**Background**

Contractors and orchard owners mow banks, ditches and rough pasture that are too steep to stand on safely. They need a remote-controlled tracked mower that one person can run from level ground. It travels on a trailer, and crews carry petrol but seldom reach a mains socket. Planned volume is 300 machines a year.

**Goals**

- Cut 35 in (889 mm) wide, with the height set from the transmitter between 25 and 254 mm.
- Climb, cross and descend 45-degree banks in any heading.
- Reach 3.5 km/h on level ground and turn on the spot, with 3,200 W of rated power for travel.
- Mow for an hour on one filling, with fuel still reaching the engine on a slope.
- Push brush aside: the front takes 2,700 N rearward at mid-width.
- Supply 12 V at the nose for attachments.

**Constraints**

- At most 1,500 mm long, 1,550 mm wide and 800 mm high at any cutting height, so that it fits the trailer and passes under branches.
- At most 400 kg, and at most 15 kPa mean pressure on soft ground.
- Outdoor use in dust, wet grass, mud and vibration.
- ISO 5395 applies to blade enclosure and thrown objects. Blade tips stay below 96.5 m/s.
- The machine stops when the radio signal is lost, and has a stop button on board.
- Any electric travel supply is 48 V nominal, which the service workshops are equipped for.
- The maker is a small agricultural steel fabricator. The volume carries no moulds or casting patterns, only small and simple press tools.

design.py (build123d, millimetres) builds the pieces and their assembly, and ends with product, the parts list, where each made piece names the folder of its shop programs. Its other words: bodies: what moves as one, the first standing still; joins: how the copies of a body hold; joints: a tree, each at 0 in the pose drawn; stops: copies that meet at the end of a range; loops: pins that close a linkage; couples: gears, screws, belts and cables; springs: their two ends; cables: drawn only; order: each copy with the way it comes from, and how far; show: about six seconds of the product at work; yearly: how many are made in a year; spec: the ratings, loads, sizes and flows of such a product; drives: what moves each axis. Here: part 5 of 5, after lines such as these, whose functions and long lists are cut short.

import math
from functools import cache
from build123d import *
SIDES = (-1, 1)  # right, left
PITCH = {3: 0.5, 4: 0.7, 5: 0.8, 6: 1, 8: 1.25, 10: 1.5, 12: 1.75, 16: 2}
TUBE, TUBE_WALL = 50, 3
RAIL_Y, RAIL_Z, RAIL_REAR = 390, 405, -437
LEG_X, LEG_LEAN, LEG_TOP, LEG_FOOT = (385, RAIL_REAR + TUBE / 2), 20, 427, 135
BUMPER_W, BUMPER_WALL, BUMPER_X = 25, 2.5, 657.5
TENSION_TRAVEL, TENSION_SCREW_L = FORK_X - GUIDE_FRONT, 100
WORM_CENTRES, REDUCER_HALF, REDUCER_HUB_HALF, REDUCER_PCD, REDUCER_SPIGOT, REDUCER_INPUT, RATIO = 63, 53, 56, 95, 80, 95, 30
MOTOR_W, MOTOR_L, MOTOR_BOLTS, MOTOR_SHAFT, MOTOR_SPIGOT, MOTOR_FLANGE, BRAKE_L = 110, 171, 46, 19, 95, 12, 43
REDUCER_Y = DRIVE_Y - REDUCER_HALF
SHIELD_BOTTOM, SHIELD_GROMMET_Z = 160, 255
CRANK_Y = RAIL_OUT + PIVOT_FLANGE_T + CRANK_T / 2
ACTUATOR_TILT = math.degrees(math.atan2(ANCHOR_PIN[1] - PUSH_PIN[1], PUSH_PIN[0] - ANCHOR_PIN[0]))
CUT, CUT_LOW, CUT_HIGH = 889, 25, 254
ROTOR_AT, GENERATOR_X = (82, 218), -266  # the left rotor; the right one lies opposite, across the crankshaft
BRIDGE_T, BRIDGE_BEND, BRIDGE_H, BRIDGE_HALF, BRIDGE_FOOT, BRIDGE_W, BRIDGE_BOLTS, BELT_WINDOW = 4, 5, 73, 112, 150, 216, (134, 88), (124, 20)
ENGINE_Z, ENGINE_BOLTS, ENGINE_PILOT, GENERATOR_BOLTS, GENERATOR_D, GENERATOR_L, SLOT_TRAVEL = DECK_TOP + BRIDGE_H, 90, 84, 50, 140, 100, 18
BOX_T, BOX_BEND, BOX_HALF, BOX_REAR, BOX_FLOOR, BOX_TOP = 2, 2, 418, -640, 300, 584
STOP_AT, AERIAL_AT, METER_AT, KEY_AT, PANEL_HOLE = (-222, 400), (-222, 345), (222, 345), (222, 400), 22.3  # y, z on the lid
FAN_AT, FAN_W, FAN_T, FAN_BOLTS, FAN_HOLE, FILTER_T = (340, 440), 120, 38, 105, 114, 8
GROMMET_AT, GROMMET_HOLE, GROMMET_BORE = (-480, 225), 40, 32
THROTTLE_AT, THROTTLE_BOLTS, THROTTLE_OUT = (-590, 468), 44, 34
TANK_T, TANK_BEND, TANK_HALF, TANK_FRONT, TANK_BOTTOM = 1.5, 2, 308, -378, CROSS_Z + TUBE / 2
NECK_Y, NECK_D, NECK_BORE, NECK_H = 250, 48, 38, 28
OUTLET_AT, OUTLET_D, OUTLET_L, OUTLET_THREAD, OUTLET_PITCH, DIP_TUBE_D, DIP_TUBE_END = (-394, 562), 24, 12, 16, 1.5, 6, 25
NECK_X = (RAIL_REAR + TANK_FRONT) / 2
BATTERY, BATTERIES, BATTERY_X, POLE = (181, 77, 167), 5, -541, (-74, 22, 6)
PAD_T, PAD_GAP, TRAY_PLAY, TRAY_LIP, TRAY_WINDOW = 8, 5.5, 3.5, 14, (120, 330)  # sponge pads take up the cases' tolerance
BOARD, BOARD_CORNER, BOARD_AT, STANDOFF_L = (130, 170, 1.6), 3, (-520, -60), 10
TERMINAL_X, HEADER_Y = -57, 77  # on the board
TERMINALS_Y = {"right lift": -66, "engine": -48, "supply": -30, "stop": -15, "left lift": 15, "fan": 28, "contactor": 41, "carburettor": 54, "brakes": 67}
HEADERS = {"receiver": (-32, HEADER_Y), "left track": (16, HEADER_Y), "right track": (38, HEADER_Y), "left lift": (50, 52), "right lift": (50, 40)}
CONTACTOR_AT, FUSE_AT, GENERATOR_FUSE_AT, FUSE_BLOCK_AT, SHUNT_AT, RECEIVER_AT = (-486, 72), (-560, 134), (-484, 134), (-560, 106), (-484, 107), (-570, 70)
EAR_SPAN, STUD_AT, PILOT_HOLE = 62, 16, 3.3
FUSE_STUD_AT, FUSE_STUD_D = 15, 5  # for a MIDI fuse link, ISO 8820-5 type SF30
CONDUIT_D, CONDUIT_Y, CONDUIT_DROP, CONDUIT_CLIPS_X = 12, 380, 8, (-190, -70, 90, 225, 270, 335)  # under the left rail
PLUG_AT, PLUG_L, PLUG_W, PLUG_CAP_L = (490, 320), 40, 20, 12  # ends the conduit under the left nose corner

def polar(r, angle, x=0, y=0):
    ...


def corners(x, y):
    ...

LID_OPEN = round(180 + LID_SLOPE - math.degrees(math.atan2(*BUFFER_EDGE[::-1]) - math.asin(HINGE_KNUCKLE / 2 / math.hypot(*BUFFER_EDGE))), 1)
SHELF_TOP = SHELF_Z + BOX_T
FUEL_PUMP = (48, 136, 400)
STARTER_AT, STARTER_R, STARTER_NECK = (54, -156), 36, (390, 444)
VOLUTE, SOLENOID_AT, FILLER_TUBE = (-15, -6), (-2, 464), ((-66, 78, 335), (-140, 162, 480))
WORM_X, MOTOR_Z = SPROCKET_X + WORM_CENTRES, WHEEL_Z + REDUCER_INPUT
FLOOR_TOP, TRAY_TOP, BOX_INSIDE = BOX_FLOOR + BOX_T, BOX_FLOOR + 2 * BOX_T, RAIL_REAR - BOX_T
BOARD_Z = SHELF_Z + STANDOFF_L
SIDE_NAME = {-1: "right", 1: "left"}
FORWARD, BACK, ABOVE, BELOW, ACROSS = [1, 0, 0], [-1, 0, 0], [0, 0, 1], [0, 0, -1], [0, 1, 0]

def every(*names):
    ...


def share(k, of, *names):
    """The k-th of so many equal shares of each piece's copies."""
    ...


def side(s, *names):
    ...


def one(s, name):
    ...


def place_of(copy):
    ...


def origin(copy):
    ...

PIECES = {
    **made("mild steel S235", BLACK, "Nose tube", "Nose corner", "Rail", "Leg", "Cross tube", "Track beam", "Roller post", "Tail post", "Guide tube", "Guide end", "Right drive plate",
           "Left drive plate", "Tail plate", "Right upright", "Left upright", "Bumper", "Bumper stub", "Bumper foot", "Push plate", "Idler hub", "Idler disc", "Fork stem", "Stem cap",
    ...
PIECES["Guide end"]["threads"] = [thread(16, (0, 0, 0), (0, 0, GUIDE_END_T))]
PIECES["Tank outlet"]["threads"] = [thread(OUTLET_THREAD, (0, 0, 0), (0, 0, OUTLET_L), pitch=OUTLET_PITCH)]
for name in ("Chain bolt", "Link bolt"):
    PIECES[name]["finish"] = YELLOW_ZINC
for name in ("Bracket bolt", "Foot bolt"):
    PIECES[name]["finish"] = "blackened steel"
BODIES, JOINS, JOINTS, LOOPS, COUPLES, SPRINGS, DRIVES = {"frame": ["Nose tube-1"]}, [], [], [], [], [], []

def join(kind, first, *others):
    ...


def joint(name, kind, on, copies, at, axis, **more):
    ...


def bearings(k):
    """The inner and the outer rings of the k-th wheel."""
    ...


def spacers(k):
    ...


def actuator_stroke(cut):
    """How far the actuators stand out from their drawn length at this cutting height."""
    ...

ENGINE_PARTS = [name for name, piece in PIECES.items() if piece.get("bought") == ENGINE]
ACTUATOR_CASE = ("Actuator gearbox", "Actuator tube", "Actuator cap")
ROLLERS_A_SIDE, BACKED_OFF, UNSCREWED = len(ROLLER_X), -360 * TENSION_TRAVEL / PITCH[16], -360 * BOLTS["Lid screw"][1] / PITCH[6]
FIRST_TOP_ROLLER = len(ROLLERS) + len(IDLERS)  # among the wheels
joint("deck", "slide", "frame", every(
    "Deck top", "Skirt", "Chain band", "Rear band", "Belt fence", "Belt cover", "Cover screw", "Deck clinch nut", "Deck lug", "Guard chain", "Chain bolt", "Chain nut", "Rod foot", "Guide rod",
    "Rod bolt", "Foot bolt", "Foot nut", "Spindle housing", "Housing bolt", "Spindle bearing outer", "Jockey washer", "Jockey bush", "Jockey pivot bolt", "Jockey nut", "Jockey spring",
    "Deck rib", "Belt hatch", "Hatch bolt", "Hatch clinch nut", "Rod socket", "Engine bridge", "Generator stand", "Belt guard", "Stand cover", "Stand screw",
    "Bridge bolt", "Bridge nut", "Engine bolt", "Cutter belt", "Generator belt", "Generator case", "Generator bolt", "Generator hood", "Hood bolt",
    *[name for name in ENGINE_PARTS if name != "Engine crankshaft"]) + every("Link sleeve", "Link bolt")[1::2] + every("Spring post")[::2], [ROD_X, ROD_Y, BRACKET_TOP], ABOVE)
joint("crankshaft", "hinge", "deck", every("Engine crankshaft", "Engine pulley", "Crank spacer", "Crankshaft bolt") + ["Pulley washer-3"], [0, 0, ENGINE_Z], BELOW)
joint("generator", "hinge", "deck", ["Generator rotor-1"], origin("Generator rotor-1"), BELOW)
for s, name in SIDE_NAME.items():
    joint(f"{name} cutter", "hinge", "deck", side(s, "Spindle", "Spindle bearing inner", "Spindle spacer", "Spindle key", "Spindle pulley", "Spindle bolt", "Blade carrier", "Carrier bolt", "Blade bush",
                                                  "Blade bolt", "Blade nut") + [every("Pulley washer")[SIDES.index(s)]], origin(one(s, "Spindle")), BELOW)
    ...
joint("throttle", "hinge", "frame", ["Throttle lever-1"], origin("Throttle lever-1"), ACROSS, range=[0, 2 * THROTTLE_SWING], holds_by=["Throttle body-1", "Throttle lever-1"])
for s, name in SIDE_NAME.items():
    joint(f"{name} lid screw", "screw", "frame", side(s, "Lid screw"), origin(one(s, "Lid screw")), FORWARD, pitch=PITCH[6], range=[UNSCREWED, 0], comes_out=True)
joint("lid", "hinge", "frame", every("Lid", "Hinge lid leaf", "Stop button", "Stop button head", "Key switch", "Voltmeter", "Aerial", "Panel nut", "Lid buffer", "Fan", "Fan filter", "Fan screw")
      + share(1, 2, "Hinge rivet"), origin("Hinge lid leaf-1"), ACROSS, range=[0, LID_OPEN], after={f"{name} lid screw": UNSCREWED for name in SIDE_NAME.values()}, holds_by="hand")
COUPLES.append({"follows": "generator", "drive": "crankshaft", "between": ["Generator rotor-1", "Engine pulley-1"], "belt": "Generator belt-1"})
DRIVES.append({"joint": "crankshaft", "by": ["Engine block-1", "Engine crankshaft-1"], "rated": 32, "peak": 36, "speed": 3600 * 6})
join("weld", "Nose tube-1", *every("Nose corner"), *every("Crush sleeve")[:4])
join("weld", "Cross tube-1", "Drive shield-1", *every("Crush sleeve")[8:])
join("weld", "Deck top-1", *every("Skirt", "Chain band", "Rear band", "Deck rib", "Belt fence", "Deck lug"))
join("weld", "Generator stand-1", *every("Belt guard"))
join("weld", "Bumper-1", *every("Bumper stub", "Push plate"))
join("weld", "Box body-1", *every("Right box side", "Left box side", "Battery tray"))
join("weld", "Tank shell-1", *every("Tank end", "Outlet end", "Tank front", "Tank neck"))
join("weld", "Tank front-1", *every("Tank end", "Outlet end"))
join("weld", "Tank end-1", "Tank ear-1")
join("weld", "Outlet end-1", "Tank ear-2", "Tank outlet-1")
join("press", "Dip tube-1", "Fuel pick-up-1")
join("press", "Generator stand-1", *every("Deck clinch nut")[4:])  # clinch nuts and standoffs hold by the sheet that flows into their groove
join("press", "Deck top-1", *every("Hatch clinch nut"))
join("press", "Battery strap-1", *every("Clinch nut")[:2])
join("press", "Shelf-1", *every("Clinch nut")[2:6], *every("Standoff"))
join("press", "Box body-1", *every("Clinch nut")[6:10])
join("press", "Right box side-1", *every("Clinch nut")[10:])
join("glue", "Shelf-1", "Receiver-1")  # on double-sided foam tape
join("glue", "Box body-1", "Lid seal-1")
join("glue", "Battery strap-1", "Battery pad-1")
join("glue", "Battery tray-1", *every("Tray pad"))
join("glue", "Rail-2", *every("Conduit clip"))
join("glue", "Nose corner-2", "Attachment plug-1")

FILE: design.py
for s, name in SIDE_NAME.items():
    i, drive_plate, sprocket = SIDES.index(s), f"{name.capitalize()} drive plate-1", f"{name} sprocket"
    join("weld", one(s, "Rail"), one(s, "Nose corner"), *side(s, "Leg"), f"{name.capitalize()} upright-1", *share(2 + i, 5, "Crush sleeve"))
    join("weld", one(s, "Track beam"), *side(s, "Leg", "Roller post", "Tail post", "Guide tube"))
    join("weld", side(s, "Leg")[1], "Cross tube-1", "Drive shield-1", drive_plate)
    join("weld", "Tail plate-1", drive_plate)
    join("weld", one(s, "Guide tube"), one(s, "Guide end"))
    join("weld", one(s, "Bumper stub"), one(s, "Bumper foot"))

    joint(sprocket, "hinge", "frame", side(s, "Drive shaft", "Shaft key", "Shaft washer", "Shaft bolt", "Reducer wheel", "Sprocket hub", "Sprocket", "Sprocket bolt", "Sprocket circlip",
                                           "Flange bearing ring", "Grub screw"), origin(one(s, "Sprocket")), ACROSS)
    join("snap", one(s, "Drive shaft"), one(s, "Sprocket circlip"))
    joint(f"{name} motor", "hinge", "frame", side(s, "Motor rotor", "Reducer worm"), origin(one(s, "Motor rotor")), ABOVE)
    COUPLES.append({"follows": f"{name} motor", "drive": sprocket, "ratio": RATIO, "between": side(s, "Reducer worm", "Reducer wheel"), "unit": True})
    # 5.45 N m at 39 A through a worm of 76%; peak at the controller's 60 A; 3,500 rpm running light, or 4 km/h. A slope of 45 degrees takes 122 N m.
    # It takes such a slope sideways or tail uphill. Nose uphill it would rear from 34 to 40 degrees, by the deck's height: the board's tilt sensor ends that climb at 25.
    DRIVES.append({"joint": sprocket, "by": side(s, "Motor winding", "Motor rotor"), "rated": 124, "peak": 190, "speed": 3500 * 6 / RATIO, "brake": True})

    # The screw has 10 mm in hand for a worn track, and backs right out past its range; its lock nut stays by the guide
    joint(f"{name} tension screw", "screw", "frame", side(s, "Tension screw"), origin(one(s, "Tension screw")), FORWARD, pitch=PITCH[16], range=[BACKED_OFF, 0])
    inner, outer = bearings(2 * ROLLERS_A_SIDE + i)
    joint(f"{name} tensioner", "slide", "frame", side(s, "Fork stem", "Stem cap", "Fork back", "Fork cheek", "Idler axle", "Idler bolt") + inner + spacers(2 * ROLLERS_A_SIDE + i),
          origin(one(s, "Stem cap")), FORWARD, range=[-TENSION_TRAVEL, 0], after={f"{name} tension screw": BACKED_OFF}, holds_by=side(s, "Tension screw", "Stem cap"))
    joint(f"{name} idler", "hinge", f"{name} tensioner", side(s, "Idler hub", "Idler disc") + outer, origin(one(s, "Idler hub")), ACROSS)
    join("weld", one(s, "Fork stem"), *side(s, "Stem cap", "Fork back"))
    join("weld", one(s, "Fork back"), *side(s, "Fork cheek"))
    join("weld", *side(s, "Idler hub", "Idler disc"))
    join("press", one(s, "Idler hub"), *outer)
    on_track = {f"{name} idler": one(s, "Idler disc")}

    for k, seat in enumerate(("outer", "inner")):
        _, outer = bearings(FIRST_TOP_ROLLER + 2 * i + k)
        roller, stub, clip = share(2 * i + k, 4, "Top roller", "Stub axle", "Stub circlip")
        joint(f"{name} {seat} top roller", "hinge", "frame", [roller, *outer], origin(roller), ACROSS)
        join("press", roller, *outer)
        join("snap", stub, clip)
        on_track[f"{name} {seat} top roller"] = roller

    for k in range(ROLLERS_A_SIDE):
        _, outer = bearings(i * ROLLERS_A_SIDE + k)
        hub, *wheels = share(i * ROLLERS_A_SIDE + k, 2 * ROLLERS_A_SIDE, "Roller hub", "Roller wheel")
        joint(f"{name} roller {k + 1}", "hinge", "frame", [hub, *wheels, *outer], origin(hub), ACROSS)
        join("weld", hub, *wheels)
        join("press", hub, *outer)
        on_track[f"{name} roller {k + 1}"] = wheels[0]
    COUPLES += [{"follows": wheel, "drive": sprocket, "between": [rim, one(s, "Sprocket")], "belt": one(s, "Track")} for wheel, rim in on_track.items()]

    for k, end in enumerate(("front", "rear")):
        crank, pin, clip, eye, link, seat, sleeve, low_sleeve, bolt, _ = share(2 * i + k, 4, "Crank", "Pivot pin", "Pivot clip", "Eye bush", "Link", "Pivot bush", "Link sleeve", "Link bolt")
        joint(f"{name} {end} crank", "hinge", "frame", [crank, pin, clip, eye, sleeve, bolt], origin(crank), ACROSS)
        joint(f"{name} {end} link", "hinge", f"{name} {end} crank", [link], origin(link), ACROSS)
        LOOPS.append({"between": [f"{name} {end} link", "deck"], "at": origin(low_sleeve), "axis": ACROSS})
        join("press", crank, pin, eye)
        join("snap", pin, clip)
        join("press", one(s, "Rail"), seat)
    JOINS.extend([pin, clip, "snap"] for pin, clip in zip(side(s, "Tie pin", "Actuator pin"), side(s, "Tie clip", "Actuator clip")))
    front_eye, rear_eye = map(origin, side(s, "Eye bush"))
    push_pin = share(2 * i, 4, "Actuator pin", "Actuator washer", "Actuator clip")
    joint(f"{name} tie bar", "hinge", f"{name} front crank", side(s, "Tie bar", "Push fork", "Tie pin", "Tie washer", "Tie clip") + push_pin, front_eye, ACROSS)
    join("weld", one(s, "Tie bar"), *side(s, "Push fork"))
    joint(f"{name} actuator", "hinge", "frame", side(s, *ACTUATOR_CASE), origin(one(s, "Actuator gearbox")), ACROSS)
    cos, sin = polar(1, ACTUATOR_TILT)
    joint(f"{name} lift", "slide", f"{name} actuator", side(s, "Actuator rod"), origin(one(s, "Actuator rod")), [cos, 0, -sin], range=[actuator_stroke(CUT_LOW), actuator_stroke(CUT_HIGH)])
    LOOPS += [{"between": [f"{name} tie bar", f"{name} rear crank"], "at": rear_eye, "axis": ACROSS},
              {"between": [f"{name} lift", f"{name} tie bar"], "at": origin(one(s, "Actuator rod")), "axis": ACROSS}]
    DRIVES.append({"joint": f"{name} lift", "by": side(s, "Actuator gearbox", "Actuator rod"), "rated": 3000, "peak": 3000, "speed": 8, "brake": True})  # its screw locks itself


# ---------------------------------------------------------------- order of assembly

def put(copies, way=None, travel=0):
    return [{"put": copies, **({"from": way, "travel": travel} if way else {})}]


def driven(copies, travel, way=1):
    """Each comes in along its own z; those that point the same way go in together."""
    ways = {}
    for copy in copies:
        ways.setdefault(tuple(round(way * v, 6) + 0.0 for v in place_of(copy).z_axis.direction), []).append(copy)
    return [step for direction, alike in ways.items() for step in put(alike, list(direction), travel)]


def group(name, steps, way, travel):
    return [{"group": name, "steps": steps}] + put([f"@{name}"], way, travel)


def by_hand(copies, how):
    return [{"put": [copy], "in_place": how} for copy in copies]


def pressed_bearings(k):
    return [step for rings in zip(*bearings(k)) for step in put(list(rings), driven(rings[:1], 0)[0]["from"], 60)]


def frame_steps(s):
    out, name = [0, s, 0], SIDE_NAME[s].capitalize()
    return (put(side(s, "Nose corner"), [-1, s, 0], 100) + put(side(s, "Rail"), BACK, 100) + driven(share(2 + SIDES.index(s), 5, "Crush sleeve"), 60)
            + put(side(s, "Leg"), [0, s, -1], 100) + put(side(s, "Track beam"), [0, s, -1], 200)
            + put(side(s, "Roller post", "Tail post", "Guide tube") + [f"{name} upright-1"], ABOVE, 260) + put(side(s, "Guide end"), BACK, 40) + put([f"{name} drive plate-1"], BACK, 100)
            + put(side(s, "Pivot bush"), out, 80))


def undercarriage_steps(s):
    i, out, inward, name, steps = SIDES.index(s), [0, s, 0], [0, -s, 0], SIDE_NAME[s], []
    for k in range(i * ROLLERS_A_SIDE, (i + 1) * ROLLERS_A_SIDE):
        hub, axle, *wheels = share(k, 2 * ROLLERS_A_SIDE, "Roller hub", "Roller axle", "Roller wheel")
        steps += group(f"roller {k + 1}", put([hub]) + driven(wheels, 60) + put([axle], out, 160) + pressed_bearings(k) + driven(spacers(k), 30), BELOW, 150)
    idler = put(side(s, "Idler hub")) + put(side(s, "Idler disc"), out, 60) + put(side(s, "Idler axle"), out, 90) + pressed_bearings(2 * ROLLERS_A_SIDE + i) + driven(spacers(2 * ROLLERS_A_SIDE + i), 30)
    fork = (put(side(s, "Fork stem")) + put(side(s, "Stem cap"), BACK, 30) + put(side(s, "Fork back"), FORWARD, 30) + put(side(s, "Fork cheek"), FORWARD, 30)
            + group(f"{name} idler", idler, FORWARD, 130) + driven(side(s, "Idler bolt"), 40))
    top_rollers = []
    for k, way in zip((2 * i, 2 * i + 1), (s, -s)):
        roller, stub, clip, bolt = share(k, 4, "Top roller", "Stub axle", "Stub circlip", "Stub bolt")
        built = put([roller]) + pressed_bearings(FIRST_TOP_ROLLER + k) + put([stub], [0, -way, 0], 70) + put([clip], [0, way, 0], 20)
        top_rollers += group(f"top roller {k + 1}", built, [0, way, 0], 70) + driven([bolt], 80)
    shaft = (put(side(s, "Drive shaft")) + put(side(s, "Shaft key"), list(place_of(one(s, "Drive shaft")).x_axis.direction), 20) + put(side(s, "Sprocket hub"), out, 160)
             + put(side(s, "Sprocket circlip"), out, 110) + put(side(s, "Sprocket"), out, 150) + driven(side(s, "Sprocket bolt"), 40))
    return (steps + driven(side(s, "Roller bolt"), 40) + group(f"{name} fork", fork, FORWARD, 260)
            + group(f"{name} tension screw", put(side(s, "Tension screw")) + put(side(s, "Tension lock nut"), FORWARD, 100), BACK, 80) + top_rollers
            + put(side(s, "Reducer case", "Reducer wheel", "Reducer worm"), inward, 130) + driven(side(s, "Reducer bolt"), 40) + group(f"{name} shaft", shaft, out, 400)
            + driven(side(s, "Shaft washer"), 30) + driven(side(s, "Shaft bolt"), 40) + put(side(s, "Outer plate"), out, 60) + driven(side(s, "Outer plate bolt"), 30)
            + [{"put": side(s, "Outer plate nut"), "path": [[0, -s * 18, 0], [0, 0, 100]]}]
            + put(side(s, "Flange bearing housing", "Flange bearing ring"), out, 60) + driven(side(s, "Flange bearing bolt"), 60) + driven(side(s, "Flange bearing nut"), 30)
            + driven(side(s, "Grub screw"), 20) + put(side(s, "Motor case", "Motor winding", "Motor rotor", "Motor brake"), ABOVE, 160) + driven(side(s, "Motor screw"), 240))


def rotor_steps(s):
    i, name = SIDES.index(s), SIDE_NAME[s]
    lower, upper = (share(2 * i + k, 4, "Spindle bearing inner", "Spindle bearing outer") for k in (0, 1))
    spindle = (put(side(s, "Spindle")) + put(lower, ABOVE, 100) + put(side(s, "Spindle spacer"), ABOVE, 90) + put(side(s, "Spindle housing"), ABOVE, 100) + put(upper, ABOVE, 70)
               + put(side(s, "Spindle key"), FORWARD, 20))
    cutter = put(side(s, "Blade carrier")) + put(side(s, "Blade"), BELOW, 30) + driven(side(s, "Blade bush"), 30) + driven(side(s, "Blade bolt"), 50) + driven(side(s, "Blade nut"), 30)
    return (driven(share(i, 4, "Deck clinch nut"), 20) + group(f"{name} spindle", spindle, BELOW, 130) + driven(side(s, "Housing bolt"), 40) + put(side(s, "Spindle pulley"), ABOVE, 70)
            + driven([every("Pulley washer")[i]], 40) + driven(side(s, "Spindle bolt"), 50) + group(f"{name} cutter", cutter, BELOW, 60) + driven(side(s, "Carrier bolt"), 40))


def jockey_steps(s):
    stack = [put(side(s, "Jockey spacer"), ABOVE, 40), put(side(s, "Jockey hub", "Jockey sheave"), ABOVE, 40)][::s]
    arm = put(side(s, "Jockey arm")) + put(side(s, "Spring post")[1:], ABOVE, 30) + sum(stack, []) + driven(side(s, "Jockey bolt"), 60)
    return (put(side(s, "Jockey washer"), ABOVE, 70) + group(f"{SIDE_NAME[s]} jockey", arm, ABOVE, 70) + driven(side(s, "Jockey bush"), 70) + driven(side(s, "Jockey pivot bolt"), 70)
            + driven(side(s, "Jockey nut"), 30))


def deck_steps():
    power = (put(["Engine bridge-1"]) + put(every(*ENGINE_PARTS), ABOVE, 80) + driven(every("Engine bolt"), 50) + put(["Engine pulley-1"], BELOW, 80) + put(["Crank spacer-1"], BELOW, 60)
             + driven(["Pulley washer-3"], 40) + driven(["Crankshaft bolt-1"], 60))
    generator = (put(["Generator stand-1"]) + put(every("Belt guard"), BELOW, 80) + driven(every("Deck clinch nut")[4:], 20) + put(every("Generator case", "Generator rotor"), ABOVE, 60)
                 + driven(every("Generator bolt"), 50) + put(["Generator hood-1"], ABOVE, 120) + driven(every("Hood bolt"), 30))
    guides = [step for s, name in SIDE_NAME.items()
              for step in group(f"{name} guide rod", put(side(s, "Rod foot")) + put(side(s, "Rod socket"), ABOVE, 30) + put(side(s, "Guide rod"), ABOVE, 50) + driven(side(s, "Rod bolt"), 50), ABOVE, 40)]
    under_engine = [{"put": [nut], "path": [[0, 0, 18], [260, 0, 0]] if x > 0 else [[0, 0, 90], [0, 3 * y, 0]]} for nut, (x, y) in zip(every("Bridge nut"), corners(*BRIDGE_BOLTS))]
    return (put(["Deck top-1"]) + put(every("Chain band", "Rear band", "Deck rib"), BELOW, 100) + put(every("Skirt"), BELOW, 100)
            + put(every("Belt fence", "Deck lug") + every("Spring post")[::2], ABOVE, 40) + driven(every("Hatch clinch nut"), 20) + jockey_steps(-1) + jockey_steps(1)
            + rotor_steps(-1) + rotor_steps(1) + group("power unit", power, ABOVE, 100) + group("generator", generator, ABOVE, 100)
            + driven(every("Bridge bolt"), 30) + under_engine + driven(every("Bridge nut")[4:], 30)
            + by_hand(every("Generator belt", "Cutter belt"), "wound")  # endless belts, passed under the engine's pulley through the hatch
            + put(every("Jockey spring"), ABOVE, 60) + put(["Belt hatch-1"], BELOW, 40) + driven(every("Hatch bolt"), 30) + put(["Stand cover-1"], BACK, 40) + driven(every("Stand screw"), 30)
            + guides + driven(every("Foot bolt"), 40) + driven(every("Foot nut"), 30)
            + [{"put": side(s, "Belt cover"), "path": [[0, s * 15, 0], [s * 280, 0, 0]]} for s in SIDES] + driven(every("Cover screw"), 30)
            + put(every("Guard chain", "Chain nut"), BELOW, 150) + driven(every("Chain bolt"), 25))


def pinned(pins, washers, clips):  # the washer under the head takes up the end play, and is left out where a fork comes wide
    return driven(washers[::2], 20, -1) + driven(pins, 50) + driven(washers[1::2], 20) + put(clips, BACK, 35)


def lift_steps(s):
    i, out, name = SIDES.index(s), [0, s, 0], SIDE_NAME[s]
    steps = group(f"{name} guide bush", put(side(s, "Bush bracket")) + put(side(s, "Linear bush"), ABOVE, 70) + driven(side(s, "Bush screw"), 30), ABOVE, 220)
    steps += driven(side(s, "Bracket bolt"), 90) + [{"put": [nut], "path": [[0, -s * 16, 0], [k * 50, 0, 0], [0, 0, 250]]} for k, nut in zip(SIDES, side(s, "Bracket nut"))]
    for k in (2 * i, 2 * i + 1):
        crank, *pressed = share(k, 4, "Crank", "Pivot pin", "Eye bush")
        steps += group(f"crank {k + 1}", put([crank]) + put(pressed, out, 90), out, 90)
    return (steps + driven(side(s, "Pivot washer"), 30) + put(side(s, "Pivot clip"), BACK, 60) + put(side(s, "Link"), out, 30) + driven(side(s, "Link sleeve"), 25)
            + driven(side(s, "Link bolt"), 25) + group(f"{name} tie bar", put(side(s, "Tie bar")) + put(side(s, "Push fork"), ABOVE, 40), ABOVE, 120)
            + pinned(*(side(s, f"Tie {part}") for part in ("pin", "washer", "clip"))) + put(side(s, *ACTUATOR_CASE, "Actuator rod"), ABOVE, 120)
            + pinned(*(side(s, f"Actuator {part}") for part in ("pin", "washer", "clip"))))


def box_steps():
    nuts_in, right = every("Clinch nut"), [0, -1, 0]
    throttle = put(["Throttle bracket-1"]) + put(every("Throttle body", "Throttle lever"), right, 30) + driven(every("Throttle screw"), 30)
    box = (put(["Box body-1"]) + put(["Right box side-1"], right, 30) + put(["Left box side-1"], ACROSS, 30) + put(["Battery tray-1"], BACK, 220)
           + put(nuts_in[6:8], FORWARD, 20) + driven(nuts_in[8:], 20) + put(every("Grommet")[:2], BELOW, 20) + driven(every("Tray pad", "Lid seal"), 30))
    shelf = (put(["Shelf-1"]) + driven(nuts_in[2:6], 20) + driven(every("Standoff"), 30, -1)
             + put(every("Motor controller", "Contactor", "Main fuse", "Generator fuse", "Shunt", "Fuse block", "Receiver", "Control board"), ABOVE, 40) + driven(every("Shelf screw", "Board screw"), 70))
    strap = put(["Battery strap-1"]) + driven(nuts_in[:2], 20) + put(["Battery pad-1"], BELOW, 190)
    batteries = [{"put": [battery], "path": [[0, 0, TRAY_LIP], [-220, 0, 0]]} for battery in every("Battery")]
    batteries += [{"group": "battery strap", "steps": strap}, {"put": ["@battery strap"], "path": [[0, 0, TRAY_LIP], [-220, 0, 0]]}]
    lid = (put(["Lid-1"]) + put(every("Stop button", "Stop button head"), BACK, 60) + put(every("Key switch", "Voltmeter", "Aerial"), BACK, 60) + driven(every("Panel nut"), 60)
           + driven(every("Lid buffer"), 20) + driven(every("Fan", "Fan filter"), 40) + driven(every("Fan screw"), 30))
    tank = (put(["Tank shell-1"]) + put(["Tank end-1"], right, 30) + put(["Outlet end-1"], ACROSS, 30) + put(["Tank front-1"], FORWARD, 30) + put(every("Tank ear"), BACK, 30)
            + driven(every("Tank neck", "Tank outlet"), 30) + driven(["Dip tube-1"], 320) + by_hand(["Fuel pick-up-1"], "threaded"))  # the hose goes in through the boss
    return (group("box", box, ABOVE, 300) + driven(every("Box bolt", "Tab bolt"), 80) + driven(every("Box nut", "Tab nut"), 30)
            + group("tank", tank, ABOVE, 260) + driven(every("Tank bolt"), 30) + put(every("Fuel cap", "Fuel key"), ABOVE, 30)
            + batteries + group("shelf", shelf, BACK, 230)
            + driven(every("Floor bolt"), 30) + group("lid", lid, BACK, 100) + driven(every("Lid screw"), 30)
            + [step for s in SIDES for step in put(side(s, "Hinge fixed leaf", "Hinge lid leaf"), ABOVE, 30)] + driven(every("Hinge rivet"), 20)
            + group("throttle", throttle, right, 30) + driven(every("Throttle bracket bolt"), 30))


BUMPER_STEPS = put(["Bumper-1"]) + put(every("Bumper stub"), BACK, 30) + put(every("Bumper foot"), BACK, 30) + put(["Push plate-1"], ABOVE, 30)
ORDER = (put(["Nose tube-1"]) + driven(every("Crush sleeve")[:4], 60) + frame_steps(-1) + frame_steps(1) + put(["Cross tube-1"], BELOW, 250) + driven(every("Crush sleeve")[8:], 60)
         + put(["Drive shield-1"], BELOW, 200) + put(every("Grommet")[2:], BACK, 20)
         + put(["Tail plate-1"], BACK, 30) + put(every("Conduit clip", "Attachment plug"), BELOW, 30) + undercarriage_steps(-1) + undercarriage_steps(1)
         + box_steps() + group("deck", deck_steps(), BELOW, 600) + lift_steps(-1) + lift_steps(1)
         + by_hand(every("Track"), "wound")  # endless, and levered over the idlers while these are drawn back
         + group("bumper", BUMPER_STEPS, FORWARD, 80) + driven(every("Bumper bolt"), 90) + driven(every("Bumper nut"), 30))

# ---------------------------------------------------------------- cables
# 48 V: batteries 2 to 5 in series, 20 Ah. 16 mm2 leads run through the 125 A fuse and the contactor to the two controllers, 60 A peak each, and back through
#   the shunt. A controller feeds its motor through 3 x 10 mm2 and reads its Hall sensors through a five-core lead. The generator gives up to 55 A through its
#   own 70 A fuse; its regulator reads the shunt and holds the bank's share to 6 A, or 0.3 C. Its 54.6 V leave the bank room for what the motors return
#   downhill, which the controllers limit to 3 A each. The voltmeter hangs behind the contactor on a 2 A fuse.
# 12 V: battery 1, charged by the engine's coil. 16 mm2 leads bond its minus to the controllers' and to the engine's block, and carry 120 A to the starter. A 20 A
#   fuse and the key switch feed the control board, whose relays work both actuators (4 A each), the starter solenoid (2 A), the ignition's earth, the
#   contactor's coil (0.5 A) and the motors' brakes (1 A each). The fans (0.75 A each) and the carburettor's fuel valve (0.4 A) run with the key.
# 5 V: the board's regulator, 0.2 A, for its processor, its tilt sensor, the receiver and the actuators' potentiometers. The board sends speed, direction and
#   brake to each controller, and halts the actuator that leads by 1 mm until the other has caught up. It stops the machine when the radio signal fails or
#   its thermistor reads too hot, and refuses to climb nose first past 25 degrees.
# The stop button breaks the 12 V of all relays and of the brakes' coils: contactor and actuators drop out, the brakes fall in and the ignition is earthed.
# What runs from frame to deck hangs in a bow that outlasts the deck's travel and clears the belt covers. Lugs, boots, sleeves, cable ties and the hoses' clips are not drawn

RED, YELLOW, WIRE = "#a3202a plastic", "#d8c05a plastic", "black rubber"


def cable(d, finish, *route):
    """A smooth run through points; a body's name holds for the points that follow it."""
    body, stops = "frame", []
    for item in route:
        if isinstance(item, str):
            body = item
        else:
            stops.append((body, Vector(item)))
    legs = [(b - a).normalized() for (_, a), (_, b) in zip(stops, stops[1:])]
    ways = [(before + after).normalized() for before, after in zip(legs[:1] + legs, legs + legs[-1:])]
    return {"d": d, "finish": finish, "through": [[body, [round(v, 1) for v in point], [round(v, 3) for v in way]] for (body, point), way in zip(stops, ways)]}


def pole(battery, sign, lift=4):
    return BATTERY_X + POLE[0], (battery - 3) * BATTERY[1] + sign * POLE[1], TRAY_TOP + BATTERY[2] + POLE[2] + lift


def terminal(name, way):
    """Out of a terminal block and along the shelf's rear edge."""
    x, y, z = BOARD_AT[0] + TERMINAL_X - 4, BOARD_AT[1] + TERMINALS_Y[name], BOARD_Z + 6
    return (x, y, z), (x - 14, y, z), (x - 32, y + way * 24, z)


def header(name):
    x, y = BOARD_AT[0] + HEADERS[name][0], BOARD_AT[1] + HEADERS[name][1]
    return (x, y, BOARD_Z + 10), (x, y, BOARD_Z + 24)


def fuse_way(end, way):
    """A tab of the fuse block, at its rear or front end; the right way is the 20 A one."""
    return FUSE_BLOCK_AT[0] + end * 26, FUSE_BLOCK_AT[1] + way * 5, SHELF_TOP + 10


def stud(unit_at, end, high=30, at=FUSE_STUD_AT):
    """The rear or front stud of a fuse or the shunt."""
    return unit_at[0] + end * at, unit_at[1], SHELF_TOP + high


def out_of_box(s, lane, r=8):
    """Down behind the shelf and forward through both grommets; the lane is the cable's place in their bores."""
    (x, y), (a, b) = GROMMET_AT, polar(r, 90 * lane + 45)
    y = s * (y + a)
    return ((-616, y - s * 40, 508), (-624, y - s * 14, 492), (-610, y, 468), (-540, y, 436), (x + b, y, 340), (x + b, y, BOX_FLOOR), (x + 20 + b, y, SHIELD_GROMMET_Z + 8 + b),
            (LEG_X[1] - 12, y, SHIELD_GROMMET_Z + b), (LEG_X[1] + 12, y, SHIELD_GROMMET_Z + b))


def over_hinge(y):
    """Along the hinge, where the lid's swing only twists the lead, and down the lid."""
    s = math.copysign(1, y)
    return (-606, y - s * 86, 524), (-588, y - s * 60, 555), "lid", (-600, y - s * 24, 542), (-624, y - s * 4, 504)


def to_lid(unit_at, behind, aside=0):
    """Into the back of a unit; the lead passes so far aside of the one above it."""
    (y, z), x = unit_at, BOX_REAR - BOX_T + behind
    return *over_hinge(y + aside), (-620, y + aside, 450), (x + 16, y + aside / 2, z + 22), (x + 10, y, z + 3), (x, y, z)


GAP_X = -368  # between the cross tube and the deck
POST_Y, POST_Z, GENERATOR_PLUG_X = -212, SOLENOID_AT[1], GENERATOR_X - GENERATOR_D / 2 - 8
BANK_MINUS, LOAD_MINUS, SOCKET_Z = stud(SHUNT_AT, -1, 26, STUD_AT), stud(SHUNT_AT, 1, 26, STUD_AT), MOTOR_Z + MOTOR_L + BRAKE_L + 7
CABLES = [
    *[cable(3, "copper", pole(k, 1, 1.5), pole(k + 1, -1, 1.5)) for k in (2, 3, 4)],  # flat links, 15 wide
    cable(8, RED, pole(5, 1), (-620, 160, 498), (-606, 142, 520), stud(FUSE_AT, -1)),
    cable(8, RED, stud(FUSE_AT, 1), stud(GENERATOR_FUSE_AT, -1)),
    cable(8, RED, stud(FUSE_AT, 1, 32), (-530, 120, 548), (-510, 98, 560), (CONTACTOR_AT[0] - 12, CONTACTOR_AT[1] + 4, 556)),
    *[cable(8, RED, (CONTACTOR_AT[0] + 12, CONTACTOR_AT[1] + s * 4, 556), (-480, 75 + s * 50, 566), (-530, s * 170, 564), (-570, s * 184, 548)) for s in SIDES],
    cable(8, WIRE, pole(2, -1), (-620, -84, 496), (-612, -40, 514), (-606, 40, 524), (-584, 84, 534), (-540, 98, 534), BANK_MINUS),
    cable(8, WIRE, LOAD_MINUS, (-474, 120, 544), (-504, 146, 554), (-548, 158, 556), (-572, 162, 548)),
    cable(8, WIRE, (-584, -160, 534), (-602, -120, 534), (-602, 0, 536), (-602, 120, 534), (-584, 160, 534)),
    cable(8, WIRE, (-584, -168, 520), (-608, -172, 510), pole(1, -1)),
    *[cable(d, WIRE, (WORM_X + x, s * 243, SOCKET_Z - 4), (WORM_X + x, s * 280, SOCKET_Z), (WORM_X + x, s * (REDUCER_Y - 18), SOCKET_Z)) for s in SIDES for d, x in ((13, -14), (6, -29))],
    *[cable(4, WIRE, *terminal("brakes", s), (-610, s * 120, 516), (-604, s * 244, 518), (-580, s * 316, SOCKET_Z - 4), (WORM_X - 36, s * REDUCER_Y, SOCKET_Z)) for s in SIDES],
    cable(3, WIRE, *header("receiver"), (-562, 36, 532), (-570, 46, 516), (RECEIVER_AT[0], RECEIVER_AT[1] - 14, 506)),
    cable(4, WIRE, *header("left track"), (-540, 50, 544), (-562, 100, 544), (-572, 153, 536)),
    cable(4, WIRE, *header("right track"), (-496, -5, 546), (-496, -100, 544), (-496, -153, 520)),
    cable(4, WIRE, *terminal("contactor", 1), (-602, 40, 514), (-560, 44, 508), (-526, 56, 510), (CONTACTOR_AT[0] - 21, CONTACTOR_AT[1] - 7, 512)),
    cable(4, WIRE, *terminal("supply", -1), (-624, -150, 500), pole(1, -1, 2)),
    cable(4, RED, pole(1, 1, 2), (-620, -116, 494), (-616, -80, 508), (-616, 0, 508), (-616, 70, 508), (-609, 93, 507), fuse_way(-1, -1)),
    cable(3, RED, (CONTACTOR_AT[0] + 12, CONTACTOR_AT[1] + 4, 552), (-486, 106, 548), (-520, 112, 524), fuse_way(1, 1)),

    # to the lid
    cable(5, WIRE, *terminal("stop", -1), *to_lid(STOP_AT, 47)),
    cable(3, WIRE, (RECEIVER_AT[0] - 23, RECEIVER_AT[1], SHELF_TOP + 8), (-608, 56, 512), (-610, 0, 522), (-610, -100, 520), *to_lid(AERIAL_AT, 18, -20)),
    cable(4, RED, fuse_way(1, -1), (-526, 99, 516), (-540, 106, 538), (-590, 116, 538), *to_lid((KEY_AT[0] - 4, KEY_AT[1]), 45)),
    cable(4, RED, *terminal("supply", 1), (-613, 90, 514), *to_lid((KEY_AT[0] + 4, KEY_AT[1]), 45)),
    cable(3, WIRE, (-584, 156, 528), (-598, 146, 524), *to_lid((METER_AT[0] - 4, METER_AT[1]), 18, 22)),
    cable(3, RED, fuse_way(-1, 1), (-606, 117, 510), *to_lid((METER_AT[0] + 4, METER_AT[1]), 18, 18)),
    *[cable(4, WIRE, *terminal("fan", s), (-614, s * 140, 512), *over_hinge(s * 264), (-622, s * 268, 484), (-622, s * (FAN_AT[0] - FAN_W / 2), 470)) for s in SIDES],

    # to the actuators: five cores, of which the potentiometer's three part from the motor's two at the board
    *[cable(7, WIRE, *terminal(f"{name} lift", s), *out_of_box(s, 0), (GAP_X - 4, s * 236, 290), (GAP_X + 2, s * 240, 380), (-356, s * 244, 440), (-316, s * 268, 486),
            f"{name} actuator", (-270, s * 320, 540), (-266, s * 380, 600), (-280, s * 410, 610), (-300, s * CRANK_Y, 597)) for s, name in SIDE_NAME.items()],
    *[cable(3, WIRE, *header(f"{name} lift"), (-490, s * 10 - 14, 540), (-570, BOARD_AT[1] + TERMINALS_Y[f"{name} lift"], 538), terminal(f"{name} lift", s)[1]) for s, name in SIDE_NAME.items()],
    # to the generator: plus, minus, and the shunt's pair
    cable(8, RED, stud(GENERATOR_FUSE_AT, 1), (-490, 144, 544), (-566, 146, 540), (-602, 152, 522), *out_of_box(1, 2), (GAP_X - 4, 200, 256), (GAP_X, 150, 276),
          "deck", (GAP_X + 2, -30, 290), (GAP_X + 2, -72, 335), (GAP_X + 4, -46, 378), (GENERATOR_PLUG_X, -8, ENGINE_Z + 82)),
    cable(8, WIRE, LOAD_MINUS, (-484, 116, 538), (-560, 120, 540), (-604, 140, 526), *out_of_box(1, 3), (GAP_X - 4, 204, 268), (GAP_X, 154, 288),
          "deck", (GAP_X + 2, -24, 302), (GAP_X + 2, -60, 335), (GAP_X + 4, -40, 366), (GENERATOR_PLUG_X, -8, ENGINE_Z + 68)),
    cable(4, WIRE, stud(SHUNT_AT, 0, 14), (-490, 112, 530), (-560, 116, 532), (-606, 134, 516), *out_of_box(1, 2.5, 13), (GAP_X - 8, 202, 262), (GAP_X - 6, 152, 282),
          "deck", (GAP_X - 5, -27, 296), (GAP_X - 5, -66, 335), (GAP_X - 3, -40, 372), (GENERATOR_PLUG_X, 4, ENGINE_Z + 75)),
    # starter leads and engine harness, along the right rail
    cable(9, RED, pole(1, 1), (-626, -160, 490), *out_of_box(-1, 2)[1:], (GAP_X - 2, -240, 272), (-360, -300, 340), (-300, -346, 362), (-200, -334, 368), (-110, -304, 410), "deck", (-20, -236, 330), (4, -226, 385), (-6, -224, 440), (SOLENOID_AT[0] - 8, POST_Y, POST_Z)),
    cable(8, RED, "deck", (SOLENOID_AT[0] + 8, POST_Y, POST_Z), (30, -216, 448), (72, -210, 428), (76, -208, 392), (34, -210, 356), (22, -212, 326), (STARTER_AT[0] - 4, STARTER_AT[1] - STARTER_R - 6, 322)),
    cable(9, WIRE, pole(1, -1), *out_of_box(-1, 3)[2:], (GAP_X - 4, -260, 270), (-362, -340, 330), (-280, -388, 352), (-150, -388, 350), (-70, -370, 356), "deck", (-70, -200, 330), (-60, -140, 322), (-50, -107, 320)),
    cable(6, WIRE, *terminal("engine", -1), *out_of_box(-1, 1), (GAP_X - 6, -250, 282), (-364, -336, 344), (-280, -376, 366), (-150, -376, 366), (-100, -352, 370), (-76, -322, 394), "deck", (-10, -214, 340), (10, -204, 390), (SOLENOID_AT[0] + 2, -194, POST_Z - 27)),
    cable(3, YELLOW, "deck", (SOLENOID_AT[0] - 4, -200, POST_Z - 27), (-5, -208, 384), (-15, -208, 358), (-11, -205, 334), (-10, -214, 340)),
    # conduit under the left rail, with 12 V for attachments on a capped plug at the nose; the lead of the carburettor's fuel valve branches off
    cable(CONDUIT_D, WIRE, *terminal("carburettor", 1), *out_of_box(1, 1), (GAP_X - 4, 262, 280), (-362, 336, 346), (-300, 374, 368),
          *[(x, CONDUIT_Y, RAIL_Z - TUBE / 2 - CONDUIT_DROP) for x in (-240, *CONDUIT_CLIPS_X)], (410, 372, 372), (*PLUG_AT, RAIL_Z - TUBE / 2 - CONDUIT_DROP)),
    cable(4, WIRE, (-160, 376, 370), (-176, 340, 362), (-186, 304, 378), (-150, 270, 402), "deck", (20, 230, 350), (190, 200, 356), (232, 178, 358)),
    # fuel hoses and throttle cable
    cable(12, WIRE, (OUTLET_AT[0], TANK_HALF + OUTLET_L + 22, OUTLET_AT[1]), (-398, 368, 555), (-412, 374, 528), (-414, 346, 488), (-392, 326, 456), (-330, 310, 440), (-220, 290, 420),
          "deck", (-20, 256, 392), (42, 200, 398), (FUEL_PUMP[0], FUEL_PUMP[1] + 12, FUEL_PUMP[2])),
    cable(12, WIRE, "deck", (FUEL_PUMP[0] + 28, *FUEL_PUMP[1:]), (110, 140, 393), (170, 150, 380), (222, 156, 376)),
    cable(5, WIRE, (THROTTLE_AT[0] + 46, -478, 454), (-500, -474, 454), (-446, -448, 454), (-430, -410, 454), (-420, -360, 452), (-340, -310, 444), "deck", (-190, -240, 436), (-158, -190, 434),
          (-170, -120, 432), (-186, -40, 430), (-182, 90, 424), (-140, 190, 416), (0, 226, 414), (170, 214, 398), (236, 178, 394)),
]

product = {
    "name": "Remote-controlled tracked slope mower, 35-inch deck",
    "yearly": 300,
    "pieces": PIECES,
    "bodies": BODIES,
    "joins": JOINS,
    "joints": JOINTS,
    "stops": [{"joint": "lid", "at": LID_OPEN, "between": ["Lid buffer-1", "Box body-1"]}],
    "loops": LOOPS,
    "couples": COUPLES,
    "springs": SPRINGS,
    "drives": DRIVES,
    "cables": CABLES,
    "order": ORDER,
    "show": [
        {"move": {"right lift": actuator_stroke(CUT_HIGH), "left lift": actuator_stroke(CUT_HIGH)}, "seconds": 1},
        {"move": {"right lift": actuator_stroke(80), "left lift": actuator_stroke(80), "crankshaft": 720}, "seconds": 1.5},
        {"move": {"right sprocket": 360, "left sprocket": 360, "crankshaft": 2880}, "seconds": 2, "steady": True},
        {"move": {"right sprocket": 540, "left sprocket": 180, "crankshaft": 4320, "right lift": 0, "left lift": 0}, "seconds": 1.5, "steady": True},
    ],
    "spec": {
        "grams": 307000,
        "volts": 48,
        "watts": 3200,
        "flows": [{"of": "petrol", "bar": 0, "in": [NECK_X, NECK_Y, BOX_TOP + NECK_H / 2], "out": [OUTLET_AT[0], TANK_HALF + OUTLET_L + 22, OUTLET_AT[1]], "bore": 3}],
        "work": [{"drive": f"{name} lift", "by": "motor", "out": "deck", "travel": CUT_HIGH - CUT_LOW, "newtons": 590, "rated": 3000} for name in SIDE_NAME.values()],
        "loads": [{"on": "Bumper-1", "newtons": 2700, "way": BACK, "at": [BUMPER_X + BUMPER_W / 2, 0, RAIL_Z]}],  # the tracks' rated pull
    },
}
